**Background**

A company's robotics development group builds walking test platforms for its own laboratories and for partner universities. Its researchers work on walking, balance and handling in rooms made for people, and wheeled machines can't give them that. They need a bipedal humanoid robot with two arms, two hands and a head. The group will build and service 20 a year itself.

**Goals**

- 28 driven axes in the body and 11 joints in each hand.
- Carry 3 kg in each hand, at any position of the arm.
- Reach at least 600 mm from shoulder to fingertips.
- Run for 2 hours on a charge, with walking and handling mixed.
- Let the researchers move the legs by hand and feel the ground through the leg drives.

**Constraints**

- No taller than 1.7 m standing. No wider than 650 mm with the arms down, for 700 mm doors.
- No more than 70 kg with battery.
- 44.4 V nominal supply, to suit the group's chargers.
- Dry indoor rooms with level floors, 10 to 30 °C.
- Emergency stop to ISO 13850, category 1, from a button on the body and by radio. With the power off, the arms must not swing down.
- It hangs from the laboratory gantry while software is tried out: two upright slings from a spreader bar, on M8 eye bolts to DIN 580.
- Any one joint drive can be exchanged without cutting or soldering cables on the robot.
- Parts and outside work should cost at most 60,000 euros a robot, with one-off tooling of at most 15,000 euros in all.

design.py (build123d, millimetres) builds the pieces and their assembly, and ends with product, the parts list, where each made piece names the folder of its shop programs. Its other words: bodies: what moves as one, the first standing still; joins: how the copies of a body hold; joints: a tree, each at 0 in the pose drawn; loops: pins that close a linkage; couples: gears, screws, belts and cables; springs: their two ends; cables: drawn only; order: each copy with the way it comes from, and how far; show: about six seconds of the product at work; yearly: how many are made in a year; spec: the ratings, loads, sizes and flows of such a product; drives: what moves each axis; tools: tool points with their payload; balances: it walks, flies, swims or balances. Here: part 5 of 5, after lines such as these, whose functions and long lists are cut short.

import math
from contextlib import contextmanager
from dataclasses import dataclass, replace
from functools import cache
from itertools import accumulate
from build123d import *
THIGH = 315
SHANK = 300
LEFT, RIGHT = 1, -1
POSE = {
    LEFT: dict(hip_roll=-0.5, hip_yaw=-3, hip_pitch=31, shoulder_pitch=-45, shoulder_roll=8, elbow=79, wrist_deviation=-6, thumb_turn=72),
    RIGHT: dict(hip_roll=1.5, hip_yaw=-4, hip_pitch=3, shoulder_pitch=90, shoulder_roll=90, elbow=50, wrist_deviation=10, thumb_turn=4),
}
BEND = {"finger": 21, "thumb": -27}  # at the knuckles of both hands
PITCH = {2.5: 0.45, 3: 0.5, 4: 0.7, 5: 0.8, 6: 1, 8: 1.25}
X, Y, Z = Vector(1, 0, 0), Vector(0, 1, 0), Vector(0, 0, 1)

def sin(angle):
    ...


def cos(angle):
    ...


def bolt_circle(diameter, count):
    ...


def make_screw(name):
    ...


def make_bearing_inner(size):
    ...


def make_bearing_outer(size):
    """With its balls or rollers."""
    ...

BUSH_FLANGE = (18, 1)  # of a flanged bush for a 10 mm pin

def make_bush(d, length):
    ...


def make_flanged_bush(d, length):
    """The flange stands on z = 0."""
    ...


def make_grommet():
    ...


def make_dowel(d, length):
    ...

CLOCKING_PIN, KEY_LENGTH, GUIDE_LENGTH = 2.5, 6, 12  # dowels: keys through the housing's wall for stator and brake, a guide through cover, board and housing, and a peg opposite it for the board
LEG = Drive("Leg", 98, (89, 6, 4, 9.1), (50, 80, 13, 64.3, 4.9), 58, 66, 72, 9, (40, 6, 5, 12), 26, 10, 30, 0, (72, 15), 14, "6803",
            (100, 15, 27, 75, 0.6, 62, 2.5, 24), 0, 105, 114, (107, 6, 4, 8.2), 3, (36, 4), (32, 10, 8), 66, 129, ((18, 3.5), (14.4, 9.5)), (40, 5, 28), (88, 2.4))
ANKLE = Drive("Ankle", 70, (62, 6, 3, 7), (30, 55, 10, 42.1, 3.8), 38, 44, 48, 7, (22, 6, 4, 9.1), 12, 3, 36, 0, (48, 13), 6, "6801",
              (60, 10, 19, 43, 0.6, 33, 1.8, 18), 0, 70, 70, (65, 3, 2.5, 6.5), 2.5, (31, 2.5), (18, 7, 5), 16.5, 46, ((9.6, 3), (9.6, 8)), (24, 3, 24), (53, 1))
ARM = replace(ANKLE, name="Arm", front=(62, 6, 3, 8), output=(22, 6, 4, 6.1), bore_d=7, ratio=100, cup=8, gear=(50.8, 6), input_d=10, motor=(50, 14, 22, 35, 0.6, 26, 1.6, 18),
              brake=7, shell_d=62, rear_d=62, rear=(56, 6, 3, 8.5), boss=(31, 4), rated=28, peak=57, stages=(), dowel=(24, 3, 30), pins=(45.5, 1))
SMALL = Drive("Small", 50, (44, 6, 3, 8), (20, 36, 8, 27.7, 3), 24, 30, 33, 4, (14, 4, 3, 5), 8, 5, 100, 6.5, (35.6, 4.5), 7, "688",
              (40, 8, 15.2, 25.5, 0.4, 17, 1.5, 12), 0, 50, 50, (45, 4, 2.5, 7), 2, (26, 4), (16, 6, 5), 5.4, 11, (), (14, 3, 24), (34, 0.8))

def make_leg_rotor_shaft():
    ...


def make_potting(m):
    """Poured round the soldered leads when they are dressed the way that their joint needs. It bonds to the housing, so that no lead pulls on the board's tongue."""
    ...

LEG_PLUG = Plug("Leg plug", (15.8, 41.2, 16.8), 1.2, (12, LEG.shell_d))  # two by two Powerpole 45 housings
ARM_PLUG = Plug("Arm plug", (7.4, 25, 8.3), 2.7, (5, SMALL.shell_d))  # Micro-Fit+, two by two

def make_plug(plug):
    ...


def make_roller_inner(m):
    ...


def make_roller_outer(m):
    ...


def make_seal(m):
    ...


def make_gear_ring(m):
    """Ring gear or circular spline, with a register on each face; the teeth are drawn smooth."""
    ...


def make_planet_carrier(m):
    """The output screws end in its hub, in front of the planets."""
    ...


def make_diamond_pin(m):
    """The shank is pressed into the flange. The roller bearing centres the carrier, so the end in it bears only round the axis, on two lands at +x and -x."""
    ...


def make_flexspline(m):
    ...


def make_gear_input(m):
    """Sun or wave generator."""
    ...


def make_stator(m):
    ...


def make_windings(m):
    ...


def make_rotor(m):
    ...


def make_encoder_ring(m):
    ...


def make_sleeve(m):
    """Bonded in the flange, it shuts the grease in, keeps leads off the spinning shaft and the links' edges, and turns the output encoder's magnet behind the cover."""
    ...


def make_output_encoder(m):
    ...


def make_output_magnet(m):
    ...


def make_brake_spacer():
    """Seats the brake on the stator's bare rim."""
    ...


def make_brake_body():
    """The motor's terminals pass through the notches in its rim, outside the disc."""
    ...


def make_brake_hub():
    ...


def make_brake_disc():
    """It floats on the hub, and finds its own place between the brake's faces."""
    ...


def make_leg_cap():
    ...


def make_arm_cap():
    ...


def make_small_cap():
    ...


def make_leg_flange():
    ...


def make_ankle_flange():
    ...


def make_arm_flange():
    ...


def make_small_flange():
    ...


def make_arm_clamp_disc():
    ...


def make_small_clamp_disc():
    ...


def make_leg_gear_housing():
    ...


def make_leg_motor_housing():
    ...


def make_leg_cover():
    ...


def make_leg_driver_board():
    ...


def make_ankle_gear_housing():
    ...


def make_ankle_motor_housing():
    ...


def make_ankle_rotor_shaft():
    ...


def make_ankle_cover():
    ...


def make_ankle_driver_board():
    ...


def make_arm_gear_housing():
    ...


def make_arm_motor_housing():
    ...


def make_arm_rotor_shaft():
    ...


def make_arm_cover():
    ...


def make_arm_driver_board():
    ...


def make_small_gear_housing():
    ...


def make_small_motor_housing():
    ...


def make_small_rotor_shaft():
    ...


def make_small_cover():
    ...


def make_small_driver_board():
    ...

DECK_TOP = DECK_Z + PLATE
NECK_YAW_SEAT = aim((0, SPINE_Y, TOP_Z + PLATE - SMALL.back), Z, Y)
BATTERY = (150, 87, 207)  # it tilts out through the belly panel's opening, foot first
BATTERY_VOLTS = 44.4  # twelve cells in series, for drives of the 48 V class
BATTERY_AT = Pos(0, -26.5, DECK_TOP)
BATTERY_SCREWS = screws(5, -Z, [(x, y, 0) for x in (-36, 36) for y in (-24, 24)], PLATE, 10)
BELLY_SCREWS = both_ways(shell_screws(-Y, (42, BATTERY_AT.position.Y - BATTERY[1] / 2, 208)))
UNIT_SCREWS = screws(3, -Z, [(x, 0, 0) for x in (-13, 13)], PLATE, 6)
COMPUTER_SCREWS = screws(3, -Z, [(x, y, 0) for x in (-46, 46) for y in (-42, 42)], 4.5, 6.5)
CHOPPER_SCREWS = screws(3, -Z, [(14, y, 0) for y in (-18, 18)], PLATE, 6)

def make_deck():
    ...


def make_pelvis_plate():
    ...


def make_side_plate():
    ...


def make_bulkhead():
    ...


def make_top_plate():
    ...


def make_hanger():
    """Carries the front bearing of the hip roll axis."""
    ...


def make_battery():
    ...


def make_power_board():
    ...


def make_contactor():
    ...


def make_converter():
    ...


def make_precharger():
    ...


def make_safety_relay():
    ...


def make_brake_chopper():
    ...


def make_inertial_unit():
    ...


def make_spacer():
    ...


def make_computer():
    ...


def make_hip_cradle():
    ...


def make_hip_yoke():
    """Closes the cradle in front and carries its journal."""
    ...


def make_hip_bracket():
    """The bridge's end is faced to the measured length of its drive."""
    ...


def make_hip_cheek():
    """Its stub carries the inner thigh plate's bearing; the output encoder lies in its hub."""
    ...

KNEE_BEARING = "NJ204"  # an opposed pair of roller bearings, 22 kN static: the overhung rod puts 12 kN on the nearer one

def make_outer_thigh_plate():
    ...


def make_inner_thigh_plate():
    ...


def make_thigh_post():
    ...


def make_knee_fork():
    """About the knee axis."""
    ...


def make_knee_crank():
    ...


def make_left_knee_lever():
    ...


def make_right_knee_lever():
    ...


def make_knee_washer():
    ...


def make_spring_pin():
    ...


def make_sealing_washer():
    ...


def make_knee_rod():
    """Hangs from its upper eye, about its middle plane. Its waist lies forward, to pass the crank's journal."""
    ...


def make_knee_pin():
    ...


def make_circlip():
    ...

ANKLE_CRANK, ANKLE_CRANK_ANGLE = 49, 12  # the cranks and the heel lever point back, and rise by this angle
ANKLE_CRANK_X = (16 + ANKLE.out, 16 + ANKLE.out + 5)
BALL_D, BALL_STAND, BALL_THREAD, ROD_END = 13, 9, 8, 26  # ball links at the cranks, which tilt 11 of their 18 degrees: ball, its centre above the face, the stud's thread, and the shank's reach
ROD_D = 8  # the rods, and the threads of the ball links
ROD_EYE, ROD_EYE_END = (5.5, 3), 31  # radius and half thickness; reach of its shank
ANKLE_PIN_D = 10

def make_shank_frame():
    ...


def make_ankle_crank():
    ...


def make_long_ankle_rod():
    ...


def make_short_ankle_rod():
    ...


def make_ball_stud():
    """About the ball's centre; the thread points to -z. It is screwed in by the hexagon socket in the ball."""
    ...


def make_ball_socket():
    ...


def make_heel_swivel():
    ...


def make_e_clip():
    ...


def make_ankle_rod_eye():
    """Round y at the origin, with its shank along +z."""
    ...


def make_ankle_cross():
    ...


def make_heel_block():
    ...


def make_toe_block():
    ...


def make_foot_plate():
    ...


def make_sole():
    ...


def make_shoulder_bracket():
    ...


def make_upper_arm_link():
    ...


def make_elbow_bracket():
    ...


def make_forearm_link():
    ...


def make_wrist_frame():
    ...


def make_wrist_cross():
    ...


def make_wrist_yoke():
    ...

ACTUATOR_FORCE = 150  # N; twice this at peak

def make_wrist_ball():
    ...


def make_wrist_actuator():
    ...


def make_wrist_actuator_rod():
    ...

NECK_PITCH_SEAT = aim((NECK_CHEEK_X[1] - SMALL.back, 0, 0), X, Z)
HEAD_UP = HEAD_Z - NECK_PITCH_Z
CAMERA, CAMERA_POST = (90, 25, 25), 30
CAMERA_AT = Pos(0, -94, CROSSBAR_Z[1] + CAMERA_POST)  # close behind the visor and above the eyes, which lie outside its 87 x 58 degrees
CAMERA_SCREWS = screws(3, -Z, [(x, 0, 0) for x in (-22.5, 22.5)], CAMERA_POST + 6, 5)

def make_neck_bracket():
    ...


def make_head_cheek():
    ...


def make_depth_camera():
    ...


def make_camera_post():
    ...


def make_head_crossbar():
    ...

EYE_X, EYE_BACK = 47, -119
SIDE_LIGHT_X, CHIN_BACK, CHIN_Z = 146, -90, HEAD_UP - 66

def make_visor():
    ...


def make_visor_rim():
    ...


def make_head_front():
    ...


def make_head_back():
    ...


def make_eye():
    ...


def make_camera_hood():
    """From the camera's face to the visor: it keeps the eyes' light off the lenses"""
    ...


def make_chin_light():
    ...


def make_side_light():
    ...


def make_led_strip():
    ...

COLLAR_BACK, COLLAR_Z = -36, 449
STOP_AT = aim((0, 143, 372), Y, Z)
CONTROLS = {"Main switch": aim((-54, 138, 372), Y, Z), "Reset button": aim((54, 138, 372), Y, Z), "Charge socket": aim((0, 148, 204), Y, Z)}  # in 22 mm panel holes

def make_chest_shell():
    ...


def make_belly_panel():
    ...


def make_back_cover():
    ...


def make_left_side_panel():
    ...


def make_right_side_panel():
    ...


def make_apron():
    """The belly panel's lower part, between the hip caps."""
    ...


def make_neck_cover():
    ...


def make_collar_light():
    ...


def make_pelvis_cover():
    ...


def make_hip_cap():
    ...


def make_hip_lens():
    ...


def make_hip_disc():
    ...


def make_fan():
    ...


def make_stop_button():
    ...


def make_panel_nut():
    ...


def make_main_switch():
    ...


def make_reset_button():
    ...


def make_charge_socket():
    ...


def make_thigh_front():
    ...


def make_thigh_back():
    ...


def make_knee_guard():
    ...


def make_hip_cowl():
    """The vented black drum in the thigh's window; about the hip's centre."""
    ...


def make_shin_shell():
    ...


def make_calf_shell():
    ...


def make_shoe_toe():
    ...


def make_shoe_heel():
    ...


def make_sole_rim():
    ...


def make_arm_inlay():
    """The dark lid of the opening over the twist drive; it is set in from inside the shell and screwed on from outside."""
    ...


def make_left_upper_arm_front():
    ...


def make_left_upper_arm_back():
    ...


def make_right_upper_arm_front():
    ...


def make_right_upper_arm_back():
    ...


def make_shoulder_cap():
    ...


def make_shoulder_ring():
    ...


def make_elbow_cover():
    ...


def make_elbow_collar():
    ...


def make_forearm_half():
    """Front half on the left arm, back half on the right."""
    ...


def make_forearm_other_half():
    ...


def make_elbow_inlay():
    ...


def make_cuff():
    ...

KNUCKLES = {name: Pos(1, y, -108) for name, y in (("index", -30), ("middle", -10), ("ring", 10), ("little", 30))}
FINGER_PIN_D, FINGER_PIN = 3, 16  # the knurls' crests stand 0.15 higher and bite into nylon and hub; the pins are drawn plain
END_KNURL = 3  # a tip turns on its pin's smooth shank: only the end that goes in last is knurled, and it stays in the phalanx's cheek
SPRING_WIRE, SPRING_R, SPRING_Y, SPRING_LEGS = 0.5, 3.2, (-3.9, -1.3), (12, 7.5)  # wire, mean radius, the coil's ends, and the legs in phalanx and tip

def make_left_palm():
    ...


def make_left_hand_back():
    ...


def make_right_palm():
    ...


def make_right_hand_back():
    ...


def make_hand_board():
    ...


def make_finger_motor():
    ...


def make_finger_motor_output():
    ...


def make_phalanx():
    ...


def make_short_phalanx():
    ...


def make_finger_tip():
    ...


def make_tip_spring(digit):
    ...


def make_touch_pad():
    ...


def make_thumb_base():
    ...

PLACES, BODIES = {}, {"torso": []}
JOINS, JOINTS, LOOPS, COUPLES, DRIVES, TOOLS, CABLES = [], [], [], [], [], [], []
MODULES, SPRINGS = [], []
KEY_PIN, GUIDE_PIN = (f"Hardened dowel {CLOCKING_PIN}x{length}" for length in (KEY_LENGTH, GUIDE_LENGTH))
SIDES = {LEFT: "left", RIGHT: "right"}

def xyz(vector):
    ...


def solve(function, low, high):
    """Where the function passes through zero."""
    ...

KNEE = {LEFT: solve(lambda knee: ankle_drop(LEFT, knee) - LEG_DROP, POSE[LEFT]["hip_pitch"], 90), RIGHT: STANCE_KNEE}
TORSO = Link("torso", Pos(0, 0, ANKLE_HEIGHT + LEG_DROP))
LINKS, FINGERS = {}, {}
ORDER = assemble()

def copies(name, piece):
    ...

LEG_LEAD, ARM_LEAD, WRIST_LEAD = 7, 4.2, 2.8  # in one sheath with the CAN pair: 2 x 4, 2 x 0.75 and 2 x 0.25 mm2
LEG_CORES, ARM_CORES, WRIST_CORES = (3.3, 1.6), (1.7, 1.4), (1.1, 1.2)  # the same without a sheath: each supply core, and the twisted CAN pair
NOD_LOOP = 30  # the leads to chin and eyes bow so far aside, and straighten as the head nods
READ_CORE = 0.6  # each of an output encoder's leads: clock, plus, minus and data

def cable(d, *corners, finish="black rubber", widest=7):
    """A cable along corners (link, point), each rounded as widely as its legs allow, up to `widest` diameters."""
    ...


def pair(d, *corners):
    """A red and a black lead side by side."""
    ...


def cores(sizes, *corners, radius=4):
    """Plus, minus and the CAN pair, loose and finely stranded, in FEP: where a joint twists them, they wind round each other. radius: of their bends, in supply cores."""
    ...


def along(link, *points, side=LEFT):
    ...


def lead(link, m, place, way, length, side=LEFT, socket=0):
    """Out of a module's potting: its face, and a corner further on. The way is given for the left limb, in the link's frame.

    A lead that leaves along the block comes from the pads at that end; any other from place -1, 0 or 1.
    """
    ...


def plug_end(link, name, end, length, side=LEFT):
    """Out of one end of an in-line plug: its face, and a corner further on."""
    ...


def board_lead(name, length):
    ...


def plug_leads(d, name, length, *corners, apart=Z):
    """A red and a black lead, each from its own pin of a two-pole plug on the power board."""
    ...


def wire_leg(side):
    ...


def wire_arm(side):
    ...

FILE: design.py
def wire_body():
    neck, head = LINKS["neck"], LINKS["head"]
    on = lambda *points: along(TORSO, *points)
    top = DECK_TOP + BATTERY[2]
    outlet = lambda x, *more: on((x, BATTERY_AT.position.Y - 2, top + 14), *more)
    behind = lambda place, depth, length: on(*((place * Pos(0, 0, -depth - more)).position for more in (0, length)))
    cable(6.5, *outlet(-32, (-32, -28.5, 356), (106, -28.5, 356), (106, -22, 149)), finish="red rubber")
    cable(6.5, *on((100, 8, 141), (100, 110, 141), (9, 110, 141)), *board_lead("battery plus", 14)[::-1], finish="red rubber")
    cable(6.5, *outlet(-24, (-24, -28.5, 340), (92, -15, 340), (92, -15, 172), (92, 118, 168), (-9, 118, 156)), *board_lead("battery minus", 14)[::-1])
    cable(5, *outlet(-40, (-40, -28.5, 338), (-106, -24, 338), (-106, -20, 167)))
    cable(5, *on((-100, 14, 144), (-100, 106, 150)), *board_lead("converter", 55)[::-1])
    cable(5.5, *on((-112, 6, 199), (-112, 6, 180), (-112, 90, 180), (-62, 92, 150)), *board_lead("brake chopper", 40)[::-1])  # 2 x 1.5 mm2
    cable(3, *on((-94, -44, 176), (-94, 8, 176), (-94, 62, 192)), *board_lead("safety relay", 11)[::-1])
    cable(3, *on((-110, -59, 183), (-110, -59, 326), (96, -56, 326), (96, -52, 137)))
    cable(3, *on((112, -52, 137), (112, -52, 165), (116, -28, 165), (116, -28, 149)))
    cable(3, *behind(STOP_AT, 47, 145), *on((-94, -49, 340), (-94, -49, 183)))
    cable(3, *behind(CONTROLS["Reset button"], 36, 20), *on((6, 70, 380), (6, -49, 380), (-104, -49, 350), (-104, -49, 183)))
    cable(3, *behind(CONTROLS["Main switch"], 36, 20), *on((-10, 70, 345), (-8, -6, 345), (-8, -6, top)))
    cable(4, *behind(CONTROLS["Charge socket"], 24, 22), *on((4, 100, 335), (4, 0, 335), (4, 0, top)))
    cable(4, *on((-9, 44, 250), (9, 44, 250)))
    cable(3, *board_lead("inertial unit", 48), *on((0, 98, 111)), widest=3.2)
    for side, label in SIDES.items():
        cable(4, *board_lead(f"{label} computer", 14), *along(TORSO, (36, 65, 214), side=side))
        plug_leads(1.2, f"{label} fan", 60, *along(TORSO, (46, 132, 234), side=side), apart=X * -side)
    cable(3.5, *board_lead("neck", 44), *along(TORSO, (24, 92, 370), (24, 53, 398)), *lead(TORSO, SMALL, NECK_YAW_SEAT, X, 20)[::-1], widest=3.2)
    cores(WRIST_CORES, lead(TORSO, SMALL, NECK_YAW_SEAT, Z, 0)[0], plug_end(TORSO, "neck pitch", -1, 0)[0])
    cable(WRIST_LEAD, *plug_end(TORSO, "neck pitch", 1, 10), *along(TORSO, (-15, 55, 494)), *along(neck, (-16, 30, -30)), *lead(neck, SMALL, NECK_PITCH_SEAT, Y, 26)[::-1])
    cable(3.5, *along(TORSO, (31, 62, 314), (30, 56, 450), (16, 56, 490)), *along(neck, (14, 31, -30)), *along(head, (12, 32, 30), (0, -10, CAMERA_AT.position.Z + 12), (0, CAMERA_AT.position.Y + CAMERA[1] / 2, CAMERA_AT.position.Z + 12)))
    pair(1, *lead(TORSO, SMALL, NECK_YAW_SEAT, -X, 12), *along(TORSO, (-34, 46, 454), (-34, -12, 454), (-8, COLLAR_BACK + 2.5, COLLAR_Z)))
    start = lead(neck, SMALL, NECK_PITCH_SEAT, -Y, 22)
    pair(1, *start, *along(head, (NOD_LOOP, -66, 12), (0, CHIN_BACK + 2.5, CHIN_Z)))
    for side in SIDES:
        pair(1, *start, *along(head, (EYE_X + NOD_LOOP, -62, 30), (EYE_X, -90, 46), (EYE_X, EYE_BACK + 2.5, 50), side=side))
        pair(1, *start, *along(head, (60, -34, 46), (136, -6, 50), (138, 1, HEAD_UP), (SIDE_LIGHT_X + 0.5, 1, HEAD_UP), side=side))


for limb_side in SIDES:
    wire_leg(limb_side)
    wire_arm(limb_side)
wire_body()
for m, link, place in MODULES:
    for pad, colour in zip(m.read_pads(), ("yellow", "red", "black", "blue")):
        cable(READ_CORE, *((link, (place * pad * Pos(0, 0, z)).position) for z in (m.boss_end, m.board_z)), finish=f"{colour} rubber")


# ---------------------------------------------------------------- Pieces
ALLOY, PLAIN_ALLOY, STEEL, NYLON = "aluminium 7075-T6", "aluminium 6061-T6", "alloy steel 42CrMo4", "PA12"
SILVER, BLACK, DARK, BRIGHT = "#98a3bd paint", "#1b1c20 paint", "#2b2c31 paint", "aluminium"
MODULE_PIECES = [f"{m.name} {piece}" for m in (LEG, ANKLE, ARM, SMALL) for piece in ("gear housing", "motor housing", "cover")] + [f"{m.name} cap" for m in (LEG, ARM, SMALL)]
MADE = [
    (ALLOY, "black anodised aluminium", [*MODULE_PIECES, "Hip cheek", "Pelvis plate", "Hanger", "Hip cradle", "Hip yoke", "Hip bracket", "Outer thigh plate", "Inner thigh plate", "Heel block", "Toe block",
                                         "Shoulder bracket", "Upper arm link", "Elbow bracket", "Forearm link", "Wrist frame", "Wrist yoke", "Neck bracket", "Head cheek"]),
    (ALLOY, BRIGHT, ["Leg flange", "Ankle flange", "Arm flange", "Small flange", *(f"{m.name} rotor shaft" for m in (LEG, ANKLE, ARM, SMALL)), "Knee fork", "Knee rod", "Ankle crank", "Foot plate"]),
    (ALLOY, "grey anodised aluminium", ["Shank frame"]),
    (PLAIN_ALLOY, BRIGHT, ["Side plate", "Bulkhead", "Top plate", "Head crossbar", "Thigh post", "Hip disc", "Shoulder ring", "Brake spacer"]),
    (PLAIN_ALLOY, "black anodised aluminium", ["Deck"]),
    (STEEL, "blackened steel", ["Knee washer", "Knee pin", "Knee crank", "Left knee lever", "Right knee lever", "Long ankle rod", "Short ankle rod", "Ankle rod eye", "Heel swivel", "Ankle cross", "Wrist cross"]),
    ("stainless steel 304", "stainless steel", ["Arm clamp disc", "Small clamp disc"]),
    (NYLON, SILVER, ["Chest shell", "Back cover", "Thigh front", "Thigh back", "Shin shell", "Calf shell", "Shoe toe", "Shoe heel", "Left upper arm front", "Left upper arm back",
                     "Right upper arm front", "Right upper arm back", "Elbow cover", "Elbow collar", "Forearm half", "Forearm other half", "Cuff", "Hip cap"]),
    (NYLON, BLACK, ["Belly panel", "Apron", "Neck cover", "Pelvis cover", "Left side panel", "Right side panel", "Hip cowl", "Hip lens", "Shoulder cap", "Arm inlay", "Elbow inlay", "Sole rim", "Camera hood"]),
    (NYLON, DARK, ["Knee guard", "Left palm", "Right palm", "Left hand back", "Right hand back", "Phalanx", "Short phalanx", "Finger tip", "Thumb base"]),
    (NYLON, "#565a68 paint", ["Head front", "Head back"]),
    (NYLON, "#33353c paint", ["Visor rim"]),
    ("PC", "#0c0d12 plastic", ["Visor"]),
    ("resin", "white plastic", ["Eye"]),
    ("resin", "#5cf05a plastic", ["Chin light", "Collar light", "Side light"]),
    ("rubber NR", "black rubber", ["Sole"]),
    ("FR4", "green", ["Power board", *(f"{m.name} driver board" for m in (LEG, ANKLE, ARM, SMALL))]),
]
PIECES = {name: {"folder": name.lower().replace(" ", "_"), "material": material, "finish": finish} for material, finish, names in MADE for name in names}

for entry in PIECES.values():
    if entry["finish"] == SILVER:
        entry["inside"] = "black plastic"


def buy(name, what, material="steel", finish="steel", grams=0, threads=()):
    PIECES[name] = {"bought": what, "material": material, "finish": finish, **({"grams": grams} if grams else {}), **({"threads": list(threads)} if threads else {})}


def thread(d, start, end, male=False, pitch=0):
    return {"male": male, "d": d, "pitch": pitch or PITCH[d], "from": xyz(Vector(start)), "to": xyz(Vector(end))}


def threads_of(fixing, more=0):
    return [thread(fixing.d, place.position, (place * Pos(0, 0, -fixing.thread - more)).position) for place in fixing.places]


PIECES["Ankle crank"]["threads"] = [thread(ROD_D, *((ANKLE_CRANK_X[1] - deep, ANKLE_CRANK, 0) for deep in (0, BALL_THREAD)))]

PIECES["Ankle rod eye"]["threads"] = [thread(ROD_D, (0, 0, ROD_EYE_END), (0, 0, ROD_EYE_END - 11))]

MOTOR_GRAMS = {"Leg": (2.4, 254.6, 250.5, 177), "Ankle": (0.5, 67.9, 70, 53.6), "Arm": (0.42, 69.3, 43, 48.8), "Small": (0.1, 29.5, 30, 22.4)}  # N m; stack, windings, rotor
GEAR_GRAMS = {"Leg": (210, 365, 3), "Ankle": (95, 140, 1), "Arm": (70, 24, 36), "Small": (32, 10, 18)}  # ring, output, input
ROLLER_GRAMS = {"Leg": (156.8, 113.2), "Arm": (70.7, 49.3), "Small": (23.6, 16.4)}
for m in (LEG, ANKLE, ARM, SMALL):
    torque, *grams = MOTOR_GRAMS[m.name]
    for part, material, finish, weight in zip(("stator", "windings", "rotor"), ("laminated silicon steel", "copper, potted", "steel ring with neodymium magnets"), ("steel", "copper", "nickel"), grams):
        buy(f"{m.name} {part}", f"frameless brushless motor kit {m.motor[0]} x {m.motor[1]} with thermistor and pin terminals, 48 V, {torque} N m", material, finish, weight)
    reducer = f"{'strain wave reducer, short cup' if m.cup else 'two-stage planetary reducer,'} component set {m.front_d} mm, {m.ratio} to 1, {m.rated} N m"
    face, deep = m.output_face, m.cup_boss if m.cup else m.output_face - m.gear_front
    for part, weight in zip(("ring", "output", "input"), GEAR_GRAMS[m.name]):
        buy(f"{m.name} gear {part}", reducer, grams=weight, threads=[thread(m.output[2], (p * Pos(0, 0, face)).position, (p * Pos(0, 0, face - deep)).position) for p in bolt_circle(*m.output[:2]) if part == "output"])
    buy(f"{m.name} encoder ring", f"diametrically magnetised encoder ring, 0.7 T, bore {m.shoulder_d}", "bonded neodymium", "black", 4)
    buy(f"{m.name} potting", "two-part polyurethane potting resin, flame-retardant", "resin", "black plastic")
    for part, material, finish in (("encoder", "FR4", "green"), ("magnet", "bonded neodymium", "black")):
        buy(f"{m.name} output {part}", f"through-hole absolute magnetic kit encoder, single turn, 14 bit, 0.25 degrees, SSI, 3.3 V, bore {m.sleeve_d}", material, finish, 1.5)
    buy(f"{m.name} sleeve", f"ground glass-epoxy tube {m.sleeve_d} x {m.sleeve_d - 0.8:g}, ends rounded", "FR4", "white plastic")
    if m is not ANKLE:
        for part, weight in zip(("outer", "inner"), ROLLER_GRAMS[m.name]):
            buy(f"{m.name} roller {part} ring", f"crossed roller bearing {m.roller[0]} x {m.roller[1]} x {m.roller[2]}, split outer ring", grams=weight)
        buy(f"{m.name} seal", f"shaft seal {m.flange_d} x {m.seal_d} x 3", "rubber NBR", "black rubber")
for name in PLACES:
    kind, size = (name + " ").split(" ", 1)
    if kind == "Screw":
        PIECES[name] = {"bought": size.strip(), "finish": "zinc steel" if size.startswith("ISO4762") else "blackened steel"}
    elif kind == "Dowel":
        PIECES[name] = {"bought": f"ISO2338 {size.strip()}"}
    elif kind == "Hardened":
        buy(name, "hardened dowel pin ISO 8734 {} x {}".format(*name.split()[-1].split("x")))
    elif kind == "Diamond":
        buy(name, "hardened and ground dowel pin {} m6 x {} with a diamond end".format(*name.split()[-1].split("x")))
    elif kind == "Flanged":
        buy(name, f"flanged composite bush {ANKLE_PIN_D} x {ANKLE_PIN_D + 2} x {name.split('x')[-1]}, flange {BUSH_FLANGE[0]} x {BUSH_FLANGE[1]}", "bronze", "bronze")
    elif kind == "Bearing":
        PIECES[name] = {"bought": f"BEARING {size.split()[0]}"}
    elif kind == "Bush":
        buy(name, "wrapped composite bush {0} x {2} x {1}".format(*size.strip().split("x"), int(size.split("x")[0]) + 2), "bronze", "bronze")
for part, weight in (("body", 48), ("disc", 4), ("hub", 5)):
    buy(f"Brake {part}", "thin spring-applied brake 0.6 N m, 48 V 3 W, 50 x 6.5, with floating disc, hexagon hub, keyway, lead notches and pin terminals", grams=weight)
buy("Leg plug", "in-line plug pair, Powerpole 45, four poles of 45 A with crimp contacts, keyed, with retaining clip and cradle", "PC", "black plastic", 24)
buy("Arm plug", "in-line plug pair, Micro-Fit+, four poles of 12.5 A with crimp contacts, keyed and latching, with cradle", "PA6", "black plastic", 3)
for digit in BEND:
    buy(f"{digit.capitalize()} spring", f"torsion spring, music wire {SPRING_WIRE}, mean diameter {2 * SPRING_R}, 4.3 turns, 0.127 N mm a degree, free 50 degrees past straight", "spring steel")
    PIECES[f"{digit.capitalize()} spring"]["flexible"] = True
for part, weight in (("outer", 80), ("inner", 30)):
    buy(f"Bearing {KNEE_BEARING} {part} ring", "cylindrical roller bearing NJ 204, 20 x 47 x 14, greased", grams=weight)
buy("Sealing washer", "sheet-steel sealing washer for a bearing, 21.3 x 44 x 0.5")
buy("Spring pin 8x40", "heavy coiled spring pin ISO 8748 8 x 40", "spring steel", "blackened steel")
buy("E-clip", "retaining washer, E-clip DIN 6799 size 8", "spring steel", "blackened steel")
buy("Circlip", "shaft circlip DIN 471 15 x 1", "spring steel", "blackened steel")
PIECES["Circlip"]["flexible"] = PIECES["E-clip"]["flexible"] = True
buy("Grommet", "slit rubber grommet for an 8 mm hole, 8 x 5, 1.5 mm panel", "rubber EPDM", "black rubber")
buy("Ball stud", "ball joint M8, ball 13", threads=[thread(ROD_D, (0, 0, -BALL_STAND), (0, 0, -BALL_STAND - BALL_THREAD), True)])
buy("Ball socket", "ball joint M8, ball 13", finish="blackened steel", threads=[thread(ROD_D, (0, 0, ROD_END), (0, 0, ROD_END - 10))])
ACTUATOR = f"ball screw linear actuator 20 mm with driver, absolute encoder and wide-angle ball ends, 48 V 20 W, 44 mm stroke, {ACTUATOR_FORCE} N, {2 * ACTUATOR_FORCE} N peak"
buy("Wrist actuator", ACTUATOR, "aluminium", "black", 85)
buy("Wrist actuator rod", ACTUATOR, finish="blackened steel", grams=12)
buy("Wrist ball", ACTUATOR, finish="blackened steel", grams=2)
FINGER_MOTOR = "micro worm gear motor with encoder, 9 x 11 x 36, 12 V 2 W, 0.4 N m"
buy("Finger motor", FINGER_MOTOR, finish="black", grams=14)
buy("Finger motor output", FINGER_MOTOR, grams=2)
buy("Knurled pin", f"knurled pin {FINGER_PIN_D} x {FINGER_PIN}, 3.3 over the knurl")
buy("End-knurled pin", f"hinge pin {FINGER_PIN_D} x {FINGER_PIN} with a smooth shank, knurled to 3.3 over its last {END_KNURL} mm")
buy("Touch pad", "tactile sensor pad 8 x 14", "rubber CR", "dark grey rubber", 0.5)
buy("Hand board", "six-channel DC servo driver module with encoder and touch inputs, CAN and its terminator, 48 V in, 12 V 3 A out, 50 x 18", "FR4", "green", 8)
buy("Battery", f"lithium-ion pack {BATTERY_VOLTS} V 16 Ah in a metal case, with protection board, thermistor, remote switch input, charge port, 100 A fuse and a 10 A outlet", "aluminium", "black paint", 3900, threads_of(BATTERY_SCREWS, 1) + threads_of(BELLY_SCREWS.at(BATTERY_AT.inverse()), 1))
buy("Computer", "embedded computer with three CAN FD ports and Wi-Fi, 24 V 40 W", "aluminium", "dark grey paint", 480, threads_of(COMPUTER_SCREWS, 1))
buy("Contactor", "DC contactor 48 V 100 A with mirror contact, 24 V coil", "PA6", "black plastic", 190, threads_of(UNIT_SCREWS, 1))
buy("Converter", "DC converter 48 V to 24 V 10 A and 12 V 8 A", "aluminium", "aluminium", 220, threads_of(UNIT_SCREWS, 1))

buy("Precharger", "precharge module 48 V, 22 ohm, with contactor driver, 24 V 1 W", "PA6", "black plastic", 45, threads_of(UNIT_SCREWS, 1))
buy("Safety relay", "two-channel safety relay with radio stop receiver, monitored reset and 1.5 s off-delay, 24 V 2 W", "PA6", "yellow plastic", 90, threads_of(UNIT_SCREWS, 1))
buy("Brake chopper", "shunt regulator 53 V with 2.2 ohm brake resistor and a 120 C thermal fuse in series with it, 1200 W for 2 s", "aluminium", "aluminium", 160, threads_of(CHOPPER_SCREWS, 1))
buy("Camera post", f"spacer 3.2 x 8 x {CAMERA_POST}", "aluminium", "aluminium")
buy("Inertial unit", "inertial measurement unit with CAN, 12 V 0.5 W", "aluminium", "orange paint", 40, threads_of(UNIT_SCREWS, 1))
buy("Depth camera", "stereo depth camera 90 x 25 x 25, USB 5 V 3 W", "aluminium", "aluminium", 72, threads_of(CAMERA_SCREWS, 1))
buy("Spacer", "solder-on spacer 3.3 x 6 x 6", "brass", "tin")
buy("LED strip", "LED strip 6 x 32 with current regulator, 48 V 0.4 W", "FR4", "white plastic", 1)
buy("Fan", "fan 60 mm, 12 V 2 W", "PBT", "black plastic", 41)
for name, what, finish, weight in (("Stop button", "latching emergency stop switch, two opening contacts, 24 V 3 A", "red plastic", 56), ("Main switch", "rotary switch, 60 V 1 A", "black plastic", 30),
                                   ("Reset button", "push button, 24 V 1 A", "blue plastic", 22), ("Charge socket", "keyed charging socket, 60 V 10 A", "black plastic", 20)):
    buy(name, f"{what}, for a 22 mm hole", "PA6", finish, weight, [thread(22, (0, 0, 0), (0, 0, -13), True, 1)])
buy("Panel nut", "panel ring nut M22 x 1", "PA6", "black plastic", 4, [thread(22, (0, 0, -2), (0, 0, -7), False, 1)])


def stride(side, hip, lift=0, roll=0, yaw=0):
    pose, label = POSE[side], SIDES[side]
    drop = lambda hip, knee: THIGH * cos(hip) + SHANK * cos(knee - hip)
    knee = solve(lambda knee: drop(hip, knee) - drop(pose["hip_pitch"], KNEE[side]) + lift, hip, 130)
    bend, swing = knee - KNEE[side], hip - pose["hip_pitch"]
    moves = {"hip pitch": swing, "knee": bend, "ankle pitch": bend - swing, "hip roll": roll, "ankle roll": -roll, "hip yaw": yaw}
    return {f"{label} {joint}": angle for joint, angle in moves.items()}


def arm_moves(side, **angles):
    return {f"{SIDES[side]} {joint.replace('_', ' ')}": angle for joint, angle in angles.items()}


def grip(side, angle):
    return {f"{SIDES[side]} {name} finger": angle for name in KNUCKLES}


def gait(phase):
    middle, half = (POSE[LEFT]["hip_pitch"] + POSE[RIGHT]["hip_pitch"]) / 2, (POSE[LEFT]["hip_pitch"] - POSE[RIGHT]["hip_pitch"]) / 2
    moves = arm_moves(RIGHT, elbow=20 - 20 * cos(2 * phase), wrist_deviation=12 * sin(2 * phase)) | arm_moves(LEFT, shoulder_pitch=22 - 22 * cos(phase), shoulder_roll=8 * sin(phase / 2))
    for side in SIDES:
        swing = max(-side * sin(phase), 0)
        moves |= stride(side, middle + side * half * cos(phase) + 22 * swing, 60 * swing + 1.5 * (phase < 360), 4 * swing, 7 * swing)
    return {joint: round(angle, 1) for joint, angle in moves.items()} | {"neck yaw": round(-30 * sin(phase / 2))}


SHOW = [(0.25, gait(phase)) for phase in range(30, 361, 30)] + [
    (1.3, arm_moves(RIGHT, shoulder_pitch=-60, shoulder_roll=-70, arm_twist=-15, forearm_twist=50, wrist_flexion=20, thumb_turn=60, thumb=-28) | grip(LEFT, -15) | grip(RIGHT, -20)
     | arm_moves(LEFT, shoulder_pitch=95, arm_twist=-15, elbow=-35, forearm_twist=-70, wrist_flexion=-25, wrist_deviation=15, thumb=-32) | {"neck yaw": 15, "neck pitch": 18}),
    (0.7, grip(LEFT, 3) | grip(RIGHT, 0) | arm_moves(LEFT, thumb=-7, wrist_flexion=15) | arm_moves(RIGHT, thumb=-6) | {f"{label} {name} finger": 45 for label in SIDES.values() for name in ("ring", "little")}),
]
SHOW.append((1.4, {joint: 0 for _, moves in SHOW for joint in moves}))

if __name__ == "__main__":
    assembly = Compound(children=[
        *copies("Pelvis plate", make_pelvis_plate()),  # Pelvis plate
        *copies("Leg motor housing", make_leg_motor_housing()),  # Leg motor housing
        *copies("Leg stator", make_stator(LEG)),  # Leg stator
        *copies("Leg windings", make_windings(LEG)),  # Leg windings
        *copies("Leg rotor shaft", make_leg_rotor_shaft()),  # Leg rotor shaft
        *copies("Leg rotor", make_rotor(LEG)),  # Leg rotor
        *copies("Leg encoder ring", make_encoder_ring(LEG)),  # Leg encoder ring
        *copies("Leg cover", make_leg_cover()),  # Leg cover
        *copies("Leg driver board", make_leg_driver_board()),  # Leg driver board
        *copies("Leg potting", make_potting(LEG)),  # Leg potting
        *copies("Leg output encoder", make_output_encoder(LEG)),  # Leg output encoder
        *copies("Leg output magnet", make_output_magnet(LEG)),  # Leg output magnet
        *copies("Leg gear ring", make_gear_ring(LEG)),  # Leg gear ring
        *copies("Leg gear output", make_planet_carrier(LEG)),  # Leg gear output
        *copies("Leg gear input", make_gear_input(LEG)),  # Leg gear input
        *copies("Leg gear housing", make_leg_gear_housing()),  # Leg gear housing
        *copies("Leg roller outer ring", make_roller_outer(LEG)),  # Leg roller outer ring
        *copies("Leg roller inner ring", make_roller_inner(LEG)),  # Leg roller inner ring
        *copies("Leg flange", make_leg_flange()),  # Leg flange
        *copies("Leg cap", make_leg_cap()),  # Leg cap
        *copies("Leg seal", make_seal(LEG)),  # Leg seal
        *copies("Hip cradle", make_hip_cradle()),  # Hip cradle
        *copies("Leg sleeve", make_sleeve(LEG)),  # Leg sleeve
        *copies("Hip yoke", make_hip_yoke()),  # Hip yoke
        *copies("Deck", make_deck()),  # Deck
        *copies("Bulkhead", make_bulkhead()),  # Bulkhead
        *copies("Side plate", make_side_plate()),  # Side plate
        *copies("Arm motor housing", make_arm_motor_housing()),  # Arm motor housing
        *copies("Arm stator", make_stator(ARM)),  # Arm stator
        *copies("Arm windings", make_windings(ARM)),  # Arm windings
        *copies("Arm rotor shaft", make_arm_rotor_shaft()),  # Arm rotor shaft
        *copies("Arm rotor", make_rotor(ARM)),  # Arm rotor
        *copies("Brake body", make_brake_body()),  # Brake body
        *copies("Brake spacer", make_brake_spacer()),  # Brake spacer
        *copies("Brake hub", make_brake_hub()),  # Brake hub
        *copies("Brake disc", make_brake_disc()),  # Brake disc
        *copies("Arm encoder ring", make_encoder_ring(ARM)),  # Arm encoder ring
        *copies("Arm cover", make_arm_cover()),  # Arm cover
        *copies("Arm driver board", make_arm_driver_board()),  # Arm driver board
        *copies("Arm potting", make_potting(ARM)),  # Arm potting
        *copies("Arm output encoder", make_output_encoder(ARM)),  # Arm output encoder
        *copies("Arm output magnet", make_output_magnet(ARM)),  # Arm output magnet
        *copies("Arm gear ring", make_gear_ring(ARM)),  # Arm gear ring
        *copies("Arm gear output", make_flexspline(ARM)),  # Arm gear output
        *copies("Arm gear input", make_gear_input(ARM)),  # Arm gear input
        *copies("Arm gear housing", make_arm_gear_housing()),  # Arm gear housing
        *copies("Arm clamp disc", make_arm_clamp_disc()),  # Arm clamp disc
        *copies("Arm roller outer ring", make_roller_outer(ARM)),  # Arm roller outer ring
        *copies("Arm roller inner ring", make_roller_inner(ARM)),  # Arm roller inner ring
        *copies("Arm flange", make_arm_flange()),  # Arm flange
        *copies("Arm sleeve", make_sleeve(ARM)),  # Arm sleeve
        *copies("Arm cap", make_arm_cap()),  # Arm cap
        *copies("Arm seal", make_seal(ARM)),  # Arm seal
        *copies("Top plate", make_top_plate()),  # Top plate
        *copies("Small motor housing", make_small_motor_housing()),  # Small motor housing
        *copies("Small stator", make_stator(SMALL)),  # Small stator
        *copies("Small windings", make_windings(SMALL)),  # Small windings
        *copies("Small rotor shaft", make_small_rotor_shaft()),  # Small rotor shaft
        *copies("Small rotor", make_rotor(SMALL)),  # Small rotor
        *copies("Small encoder ring", make_encoder_ring(SMALL)),  # Small encoder ring
        *copies("Small cover", make_small_cover()),  # Small cover
        *copies("Small driver board", make_small_driver_board()),  # Small driver board
        *copies("Small potting", make_potting(SMALL)),  # Small potting
        *copies("Small output encoder", make_output_encoder(SMALL)),  # Small output encoder
        *copies("Small output magnet", make_output_magnet(SMALL)),  # Small output magnet
        *copies("Small gear ring", make_gear_ring(SMALL)),  # Small gear ring
        *copies("Small gear output", make_flexspline(SMALL)),  # Small gear output
        *copies("Small gear input", make_gear_input(SMALL)),  # Small gear input
        *copies("Small gear housing", make_small_gear_housing()),  # Small gear housing
        *copies("Small clamp disc", make_small_clamp_disc()),  # Small clamp disc
        *copies("Small roller outer ring", make_roller_outer(SMALL)),  # Small roller outer ring
        *copies("Small roller inner ring", make_roller_inner(SMALL)),  # Small roller inner ring
        *copies("Small flange", make_small_flange()),  # Small flange
        *copies("Small cap", make_small_cap()),  # Small cap
        *copies("Small seal", make_seal(SMALL)),  # Small seal
        *copies("Contactor", make_contactor()),  # Contactor
        *copies("Converter", make_converter()),  # Converter
        *copies("Inertial unit", make_inertial_unit()),  # Inertial unit
        *copies("Precharger", make_precharger()),  # Precharger
        *copies("Safety relay", make_safety_relay()),  # Safety relay
        *copies("Brake chopper", make_brake_chopper()),  # Brake chopper
        *copies("Hanger", make_hanger()),  # Hanger
        *copies("Power board", make_power_board()),  # Power board
        *copies("Spacer", make_spacer()),  # Spacer
        *copies("Computer", make_computer()),  # Computer
        *copies("Battery", make_battery()),  # Battery
        *copies("Pelvis cover", make_pelvis_cover()),  # Pelvis cover
        *copies("Apron", make_apron()),  # Apron
        *copies("Chest shell", make_chest_shell()),  # Chest shell
        *copies("Belly panel", make_belly_panel()),  # Belly panel
        *copies("Back cover", make_back_cover()),  # Back cover
        *copies("Fan", make_fan()),  # Fan
        *copies("Stop button", make_stop_button()),  # Stop button
        *copies("Main switch", make_main_switch()),  # Main switch
        *copies("Reset button", make_reset_button()),  # Reset button
        *copies("Charge socket", make_charge_socket()),  # Charge socket
        *copies("Panel nut", make_panel_nut()),  # Panel nut
        *copies("Left side panel", make_left_side_panel()),  # Left side panel
        *copies("Grommet", make_grommet()),  # Grommet
        *copies("Hip cap", make_hip_cap()),  # Hip cap
        *copies("Hip lens", make_hip_lens()),  # Hip lens
        *copies("Hip disc", make_hip_disc()),  # Hip disc
        *copies("Right side panel", make_right_side_panel()),  # Right side panel
        *copies("Neck cover", make_neck_cover()),  # Neck cover
        *copies("Collar light", make_collar_light()),  # Collar light
        *copies("LED strip", make_led_strip()),  # LED strip
        *copies("Neck bracket", make_neck_bracket()),  # Neck bracket
        *copies("Head cheek", make_head_cheek()),  # Head cheek
        *copies("Head crossbar", make_head_crossbar()),  # Head crossbar
        *copies("Depth camera", make_depth_camera()),  # Depth camera
        *copies("Camera post", make_camera_post()),  # Camera post
        *copies("Camera hood", make_camera_hood()),  # Camera hood
        *copies("Head front", make_head_front()),  # Head front
        *copies("Head back", make_head_back()),  # Head back
        *copies("Visor rim", make_visor_rim()),  # Visor rim
        *copies("Visor", make_visor()),  # Visor
        *copies("Chin light", make_chin_light()),  # Chin light
        *copies("Eye", make_eye()),  # Eye
        *copies("Side light", make_side_light()),  # Side light
        *copies("Hip bracket", make_hip_bracket()),  # Hip bracket
        *copies("Hip cheek", make_hip_cheek()),  # Hip cheek
        *copies("Leg plug", make_plug(LEG_PLUG)),  # Leg plug
        *copies("Arm plug", make_plug(ARM_PLUG)),  # Arm plug
        *copies("Hip cowl", make_hip_cowl()),  # Hip cowl
        *copies("Outer thigh plate", make_outer_thigh_plate()),  # Outer thigh plate
        *copies("Knee crank", make_knee_crank()),  # Knee crank
        *copies("Knee pin", make_knee_pin()),  # Knee pin
        *copies("Thigh post", make_thigh_post()),  # Thigh post
        *copies("Knee fork", make_knee_fork()),  # Knee fork
        *copies("Shank frame", make_shank_frame()),  # Shank frame
        *copies("Ankle motor housing", make_ankle_motor_housing()),  # Ankle motor housing
        *copies("Ankle stator", make_stator(ANKLE)),  # Ankle stator
        *copies("Ankle windings", make_windings(ANKLE)),  # Ankle windings
        *copies("Ankle rotor shaft", make_ankle_rotor_shaft()),  # Ankle rotor shaft
        *copies("Ankle rotor", make_rotor(ANKLE)),  # Ankle rotor
        *copies("Ankle encoder ring", make_encoder_ring(ANKLE)),  # Ankle encoder ring
        *copies("Ankle cover", make_ankle_cover()),  # Ankle cover
        *copies("Ankle driver board", make_ankle_driver_board()),  # Ankle driver board
        *copies("Ankle potting", make_potting(ANKLE)),  # Ankle potting
        *copies("Ankle output encoder", make_output_encoder(ANKLE)),  # Ankle output encoder
        *copies("Ankle output magnet", make_output_magnet(ANKLE)),  # Ankle output magnet
        *copies("Ankle sleeve", make_sleeve(ANKLE)),  # Ankle sleeve
        *copies("Ankle gear ring", make_gear_ring(ANKLE)),  # Ankle gear ring
        *copies("Ankle gear output", make_planet_carrier(ANKLE)),  # Ankle gear output
        *copies("Ankle gear input", make_gear_input(ANKLE)),  # Ankle gear input
        *copies("Ankle gear housing", make_ankle_gear_housing()),  # Ankle gear housing
        *copies("Ankle flange", make_ankle_flange()),  # Ankle flange
        *copies("Ankle crank", make_ankle_crank()),  # Ankle crank
        *copies("Ankle cross", make_ankle_cross()),  # Ankle cross
        *copies("Heel block", make_heel_block()),  # Heel block
        *copies("Toe block", make_toe_block()),  # Toe block
        *copies("Heel swivel", make_heel_swivel()),  # Heel swivel
        *copies("E-clip", make_e_clip()),  # E-clip
        *copies("Ankle rod eye", make_ankle_rod_eye()),  # Ankle rod eye
        *copies("Foot plate", make_foot_plate()),  # Foot plate
        *copies("Long ankle rod", make_long_ankle_rod()),  # Long ankle rod
        *copies("Ball socket", make_ball_socket()),  # Ball socket
        *copies("Ball stud", make_ball_stud()),  # Ball stud
        *copies("Short ankle rod", make_short_ankle_rod()),  # Short ankle rod
        *copies("Shin shell", make_shin_shell()),  # Shin shell
        *copies("Calf shell", make_calf_shell()),  # Calf shell
        *copies("Shoe toe", make_shoe_toe()),  # Shoe toe
        *copies("Shoe heel", make_shoe_heel()),  # Shoe heel
        *copies("Sole", make_sole()),  # Sole
        *copies("Sole rim", make_sole_rim()),  # Sole rim
        *copies("Sealing washer", make_sealing_washer()),  # Sealing washer
        *copies("Left knee lever", make_left_knee_lever()),  # Left knee lever
        *copies("Knee washer", make_knee_washer()),  # Knee washer
        *copies("Spring pin 8x40", make_spring_pin()),  # Spring pin 8x40
        *copies("Knee rod", make_knee_rod()),  # Knee rod
        *copies("Circlip", make_circlip()),  # Circlip
        *copies("Inner thigh plate", make_inner_thigh_plate()),  # Inner thigh plate
        *copies("Right knee lever", make_right_knee_lever()),  # Right knee lever
        *copies("Thigh front", make_thigh_front()),  # Thigh front
        *copies("Knee guard", make_knee_guard()),  # Knee guard
        *copies("Thigh back", make_thigh_back()),  # Thigh back
        *copies("Shoulder bracket", make_shoulder_bracket()),  # Shoulder bracket
        *copies("Shoulder cap", make_shoulder_cap()),  # Shoulder cap
        *copies("Shoulder ring", make_shoulder_ring()),  # Shoulder ring
        *copies("Upper arm link", make_upper_arm_link()),  # Upper arm link
        *copies("Elbow bracket", make_elbow_bracket()),  # Elbow bracket
        *copies("Forearm link", make_forearm_link()),  # Forearm link
        *copies("Small sleeve", make_sleeve(SMALL)),  # Small sleeve
        *copies("Wrist frame", make_wrist_frame()),  # Wrist frame
        *copies("Wrist cross", make_wrist_cross()),  # Wrist cross
        *copies("Wrist yoke", make_wrist_yoke()),  # Wrist yoke
        *copies("Wrist actuator", make_wrist_actuator()),  # Wrist actuator
        *copies("Wrist actuator rod", make_wrist_actuator_rod()),  # Wrist actuator rod
        *copies("Wrist ball", make_wrist_ball()),  # Wrist ball
        *copies("Cuff", make_cuff()),  # Cuff
        *copies("Left palm", make_left_palm()),  # Left palm
        *copies("Hand board", make_hand_board()),  # Hand board
        *copies("Finger motor", make_finger_motor()),  # Finger motor
        *copies("Finger motor output", make_finger_motor_output()),  # Finger motor output
        *copies("Phalanx", make_phalanx()),  # Phalanx
        *copies("Knurled pin", make_dowel(FINGER_PIN_D, FINGER_PIN)),  # Knurled pin
        *copies("Finger tip", make_finger_tip()),  # Finger tip
        *copies("Finger spring", make_tip_spring("finger")),  # Finger spring
        *copies("Thumb spring", make_tip_spring("thumb")),  # Thumb spring
        *copies("Touch pad", make_touch_pad()),  # Touch pad
        *copies("Short phalanx", make_short_phalanx()),  # Short phalanx
        *copies("Thumb base", make_thumb_base()),  # Thumb base
        *copies("Left hand back", make_left_hand_back()),  # Left hand back
        *copies("Forearm half", make_forearm_half()),  # Forearm half
        *copies("Forearm other half", make_forearm_other_half()),  # Forearm other half
        *copies("Elbow inlay", make_elbow_inlay()),  # Elbow inlay
        *copies("Elbow cover", make_elbow_cover()),  # Elbow cover
        *copies("Elbow collar", make_elbow_collar()),  # Elbow collar
        *copies("Left upper arm front", make_left_upper_arm_front()),  # Left upper arm front
        *copies("Arm inlay", make_arm_inlay()),  # Arm inlay
        *copies("Left upper arm back", make_left_upper_arm_back()),  # Left upper arm back
        *copies("Right palm", make_right_palm()),  # Right palm
        *copies("Right hand back", make_right_hand_back()),  # Right hand back
        *copies("Right upper arm front", make_right_upper_arm_front()),  # Right upper arm front
        *copies("Right upper arm back", make_right_upper_arm_back()),  # Right upper arm back
        *copies("Bearing 6803 outer ring", make_bearing_outer("6803")),  # Bearing 6803 outer ring
        *copies("Bearing 6803 inner ring", make_bearing_inner("6803")),  # Bearing 6803 inner ring
        *copies("Screw ISO4762 M4x10", make_screw("ISO4762 M4x10")),  # Screw ISO4762 M4x10
        *copies("Screw ISO4762 M4x40", make_screw("ISO4762 M4x40")),  # Screw ISO4762 M4x40
        *copies("Screw ISO4762 M4x16", make_screw("ISO4762 M4x16")),  # Screw ISO4762 M4x16
        *copies("Bearing 6801 outer ring", make_bearing_outer("6801")),  # Bearing 6801 outer ring
        *copies("Bearing 6801 inner ring", make_bearing_inner("6801")),  # Bearing 6801 inner ring
        *copies("Screw ISO4762 M3x10", make_screw("ISO4762 M3x10")),  # Screw ISO4762 M3x10
        *copies("Screw ISO4762 M3x35", make_screw("ISO4762 M3x35")),  # Screw ISO4762 M3x35
        *copies("Screw ISO4762 M4x12", make_screw("ISO4762 M4x12")),  # Screw ISO4762 M4x12
        *copies("Bearing 688 outer ring", make_bearing_outer("688")),  # Bearing 688 outer ring
        *copies("Bearing 688 inner ring", make_bearing_inner("688")),  # Bearing 688 inner ring
        *copies("Screw ISO4762 M3x30", make_screw("ISO4762 M3x30")),  # Screw ISO4762 M3x30
        *copies("Screw ISO4762 M2.5x16", make_screw("ISO4762 M2.5x16")),  # Screw ISO4762 M2.5x16
        *copies("Screw ISO4762 M3x12", make_screw("ISO4762 M3x12")),  # Screw ISO4762 M3x12
        *copies("Bearing 6804 outer ring", make_bearing_outer("6804")),  # Bearing 6804 outer ring
        *copies("Bearing 6804 inner ring", make_bearing_inner("6804")),  # Bearing 6804 inner ring
        *copies("Screw ISO4762 M5x16", make_screw("ISO4762 M5x16")),  # Screw ISO4762 M5x16
        *copies("Screw ISO7380 M3x8", make_screw("ISO7380 M3x8")),  # Screw ISO7380 M3x8
        *copies("Screw TAPPING 2.9x22", make_screw("TAPPING 2.9x22")),  # Screw TAPPING 2.9x22
        *copies("Screw ISO4762 M3x25", make_screw("ISO4762 M3x25")),  # Screw ISO4762 M3x25
        *copies("Screw ISO4762 M2.5x12", make_screw("ISO4762 M2.5x12")),  # Screw ISO4762 M2.5x12
        *copies("Screw ISO4762 M5x35", make_screw("ISO4762 M5x35")),  # Screw ISO4762 M5x35
        *copies("Bearing NJ204 outer ring", make_bearing_outer("NJ204")),  # Bearing NJ204 outer ring
        *copies("Bearing NJ204 inner ring", make_bearing_inner("NJ204")),  # Bearing NJ204 inner ring
        *copies("Screw ISO4762 M2.5x8", make_screw("ISO4762 M2.5x8")),  # Screw ISO4762 M2.5x8
        *copies("Screw ISO4762 M4x30", make_screw("ISO4762 M4x30")),  # Screw ISO4762 M4x30
        *copies("Dowel 10x24", make_dowel(10, 24)),  # Dowel 10x24
        *copies("Dowel 10x30", make_dowel(10, 30)),  # Dowel 10x30
        *copies("Screw ISO10642 M5x16", make_screw("ISO10642 M5x16")),  # Screw ISO10642 M5x16
        *copies("Screw TAPPING 2.9x9.5", make_screw("TAPPING 2.9x9.5")),  # Screw TAPPING 2.9x9.5
        *copies("Bush 15x8", make_bush(15, 8)),  # Bush 15x8
        *copies("Bearing 6805 outer ring", make_bearing_outer("6805")),  # Bearing 6805 outer ring
        *copies("Bearing 6805 inner ring", make_bearing_inner("6805")),  # Bearing 6805 inner ring
        *copies("Screw ISO4762 M4x35", make_screw("ISO4762 M4x35")),  # Screw ISO4762 M4x35
        *copies("Screw ISO4762 M3x16", make_screw("ISO4762 M3x16")),  # Screw ISO4762 M3x16
        *copies("Dowel 4x18", make_dowel(4, 18)),  # Dowel 4x18
        *copies("Dowel 4x28", make_dowel(4, 28)),  # Dowel 4x28
        *copies("Screw ISO7380 M3x10", make_screw("ISO7380 M3x10")),  # Screw ISO7380 M3x10
        *copies("Screw ISO7380 M3x6", make_screw("ISO7380 M3x6")),  # Screw ISO7380 M3x6
        *copies("Diamond pin 5x28", make_diamond_pin(LEG)),  # Diamond pin 5x28
        *copies("Screw ISO10642 M3x40", make_screw("ISO10642 M3x40")),  # Screw ISO10642 M3x40
        *copies("Screw ISO4762 M5x30", make_screw("ISO4762 M5x30")),  # Screw ISO4762 M5x30
        *copies("Hardened dowel 3x30", make_dowel(3, 30)),  # Hardened dowel 3x30
        *copies("Screw ISO10642 M3x35", make_screw("ISO10642 M3x35")),  # Screw ISO10642 M3x35
        *copies("Hardened dowel 3x24", make_dowel(3, 24)),  # Hardened dowel 3x24
        *copies("Screw ISO4762 M3x40", make_screw("ISO4762 M3x40")),  # Screw ISO4762 M3x40
        *copies("Screw ISO4762 M5x25", make_screw("ISO4762 M5x25")),  # Screw ISO4762 M5x25
        *copies("Dowel 8x16", make_dowel(8, 16)),  # Dowel 8x16
        *copies("Screw ISO4762 M4x25", make_screw("ISO4762 M4x25")),  # Screw ISO4762 M4x25
        *copies("Flanged bush 10x7", make_flanged_bush(10, 7)),  # Flanged bush 10x7
        *copies("Flanged bush 10x9", make_flanged_bush(10, 9)),  # Flanged bush 10x9
        *copies("Flanged bush 10x12", make_flanged_bush(10, 12)),  # Flanged bush 10x12
        *copies("Bush 5x6", make_bush(5, 6)),  # Bush 5x6
        *copies("Dowel 5x12", make_dowel(5, 12)),  # Dowel 5x12
        *copies(KEY_PIN, make_dowel(CLOCKING_PIN, KEY_LENGTH)),  # Hardened dowel 2.5x6
        *copies(GUIDE_PIN, make_dowel(CLOCKING_PIN, GUIDE_LENGTH)),  # Hardened dowel 2.5x12
        *copies("Bush 20x8", make_bush(20, 8)),  # Bush 20x8
        *copies("End-knurled pin", make_dowel(FINGER_PIN_D, FINGER_PIN)),  # End-knurled pin
    ])

product = {
    "name": "Humanoid robot",
    "yearly": 20,
    "pieces": PIECES,
    "bodies": BODIES,
    "joins": JOINS,
    "joints": JOINTS,
    "loops": LOOPS,
    "couples": COUPLES,
    "springs": SPRINGS,
    "drives": DRIVES,
    "tools": TOOLS,
    "balances": True,
    # 44.4 V (48 V class), 100 A at most: battery (fuse and protection; the main switch and the charge socket on the back plug into it); plus through the contactor, minus straight to the power board.
    #   There a fuse for each chain, no more than its plugs and leads bear: legs 40 A (4 mm2), shoulders and arms 10 A (0.75 mm2), neck 3 A (0.25 mm2), brake chopper 15 A (1.5 mm2).
    #   Each knee's board feeds its ankle through 10 A. Each small drive's board feeds all beyond it through 2.5 A (0.25 mm2): wrist actuators and hand, which draw 1.7 A at most, or neck pitch and lights.
    #   Should the chopper's switch fail shut, the thermal fuse on its resistor opens.
    #   The precharger fills the drives' 1.9 mF through 22 ohm, and only then closes the contactor. The brake chopper holds the rail under 53 V, whether the contactor is shut or open.
    # 24 V 10 A and 12 V 8 A: converter, on the battery's 10 A outlet, to the power board. 24 V: computers (3 A each), safety relay (1 A). 12 V: fans and inertial unit (1 A each).
    # Each joint module: motor, thermistor and brake plug into its own driver board, which carries the rotor's encoder, measures phase currents and rail, and reads the output encoder.
    #   That is absolute to 0.25 degrees, against 3.6 for a rotor turn at 100 to 1: each joint knows its place at power-up, and its zero, stored in the board at the works, needs no battery.
    #   Power and CAN leads are soldered into the board and potted; an in-line plug pair lies between each module and the next:
    #   leg: hip roll, hip yaw, hip pitch, knee, upper and lower ankle drive; shoulder: pitch, roll; arm, by the loop: twist, elbow, forearm twist; neck: yaw, pitch, and the LED strips.
    # The forearm's cable carries on to the two wrist actuators and the hand board, which makes 12 V for the six finger motors and reads their encoders and the touch pads.
    # Six CAN FD buses, each a line with 120 ohm at both ends: the left computer runs each leg and the inertial unit, the right one each arm with its shoulder, and the neck.
    #   The left one reads the depth camera by USB; a network cable joins them.
    # Stop button (two contacts) and radio stop go to the safety relay. It tells the computers, which have 1.5 s to crouch, then drops the contactor, whose mirror contact it watches:
    #   the drives lose their supply, the arms' brakes close, the computers stay on. Only the reset button brings the supply back.
    # Leads are threaded through sleeves and bores with bare crimp contacts, and their plugs' housings are clicked on afterwards.
    # Through the hollow shafts, and wherever three run side by side, they are loose cores, held only at potting and plug. At 160 degrees they lie at under 3 degrees to the axis and stretch by under 0.1%.
    # But for these and the battery's three single leads, cables of 1.2 mm and more and the touch pads' flat leads have several cores in one sheath. The fingers' tendons are listed here too.
    "cables": CABLES,
    "order": ORDER,
    "show": [{"move": moves, "seconds": seconds, "steady": seconds < 0.5} for seconds, moves in SHOW],
    "spec": {
        "grams": 54000,
        "volts": BATTERY_VOLTS,
        "run_hours": 2,
        "loads": [{"joint": drive["joint"], "newton_metres": drive["peak"]} for drive in DRIVES if drive["joint"] in ("left knee", "left ankle pitch", "left shoulder roll")]
        + [{"on": tool["on"], "newtons": 10 * tool["payload_kg"], "way": [0, 0, -1], "at": tool["at"]} for tool in TOOLS],
    },
}
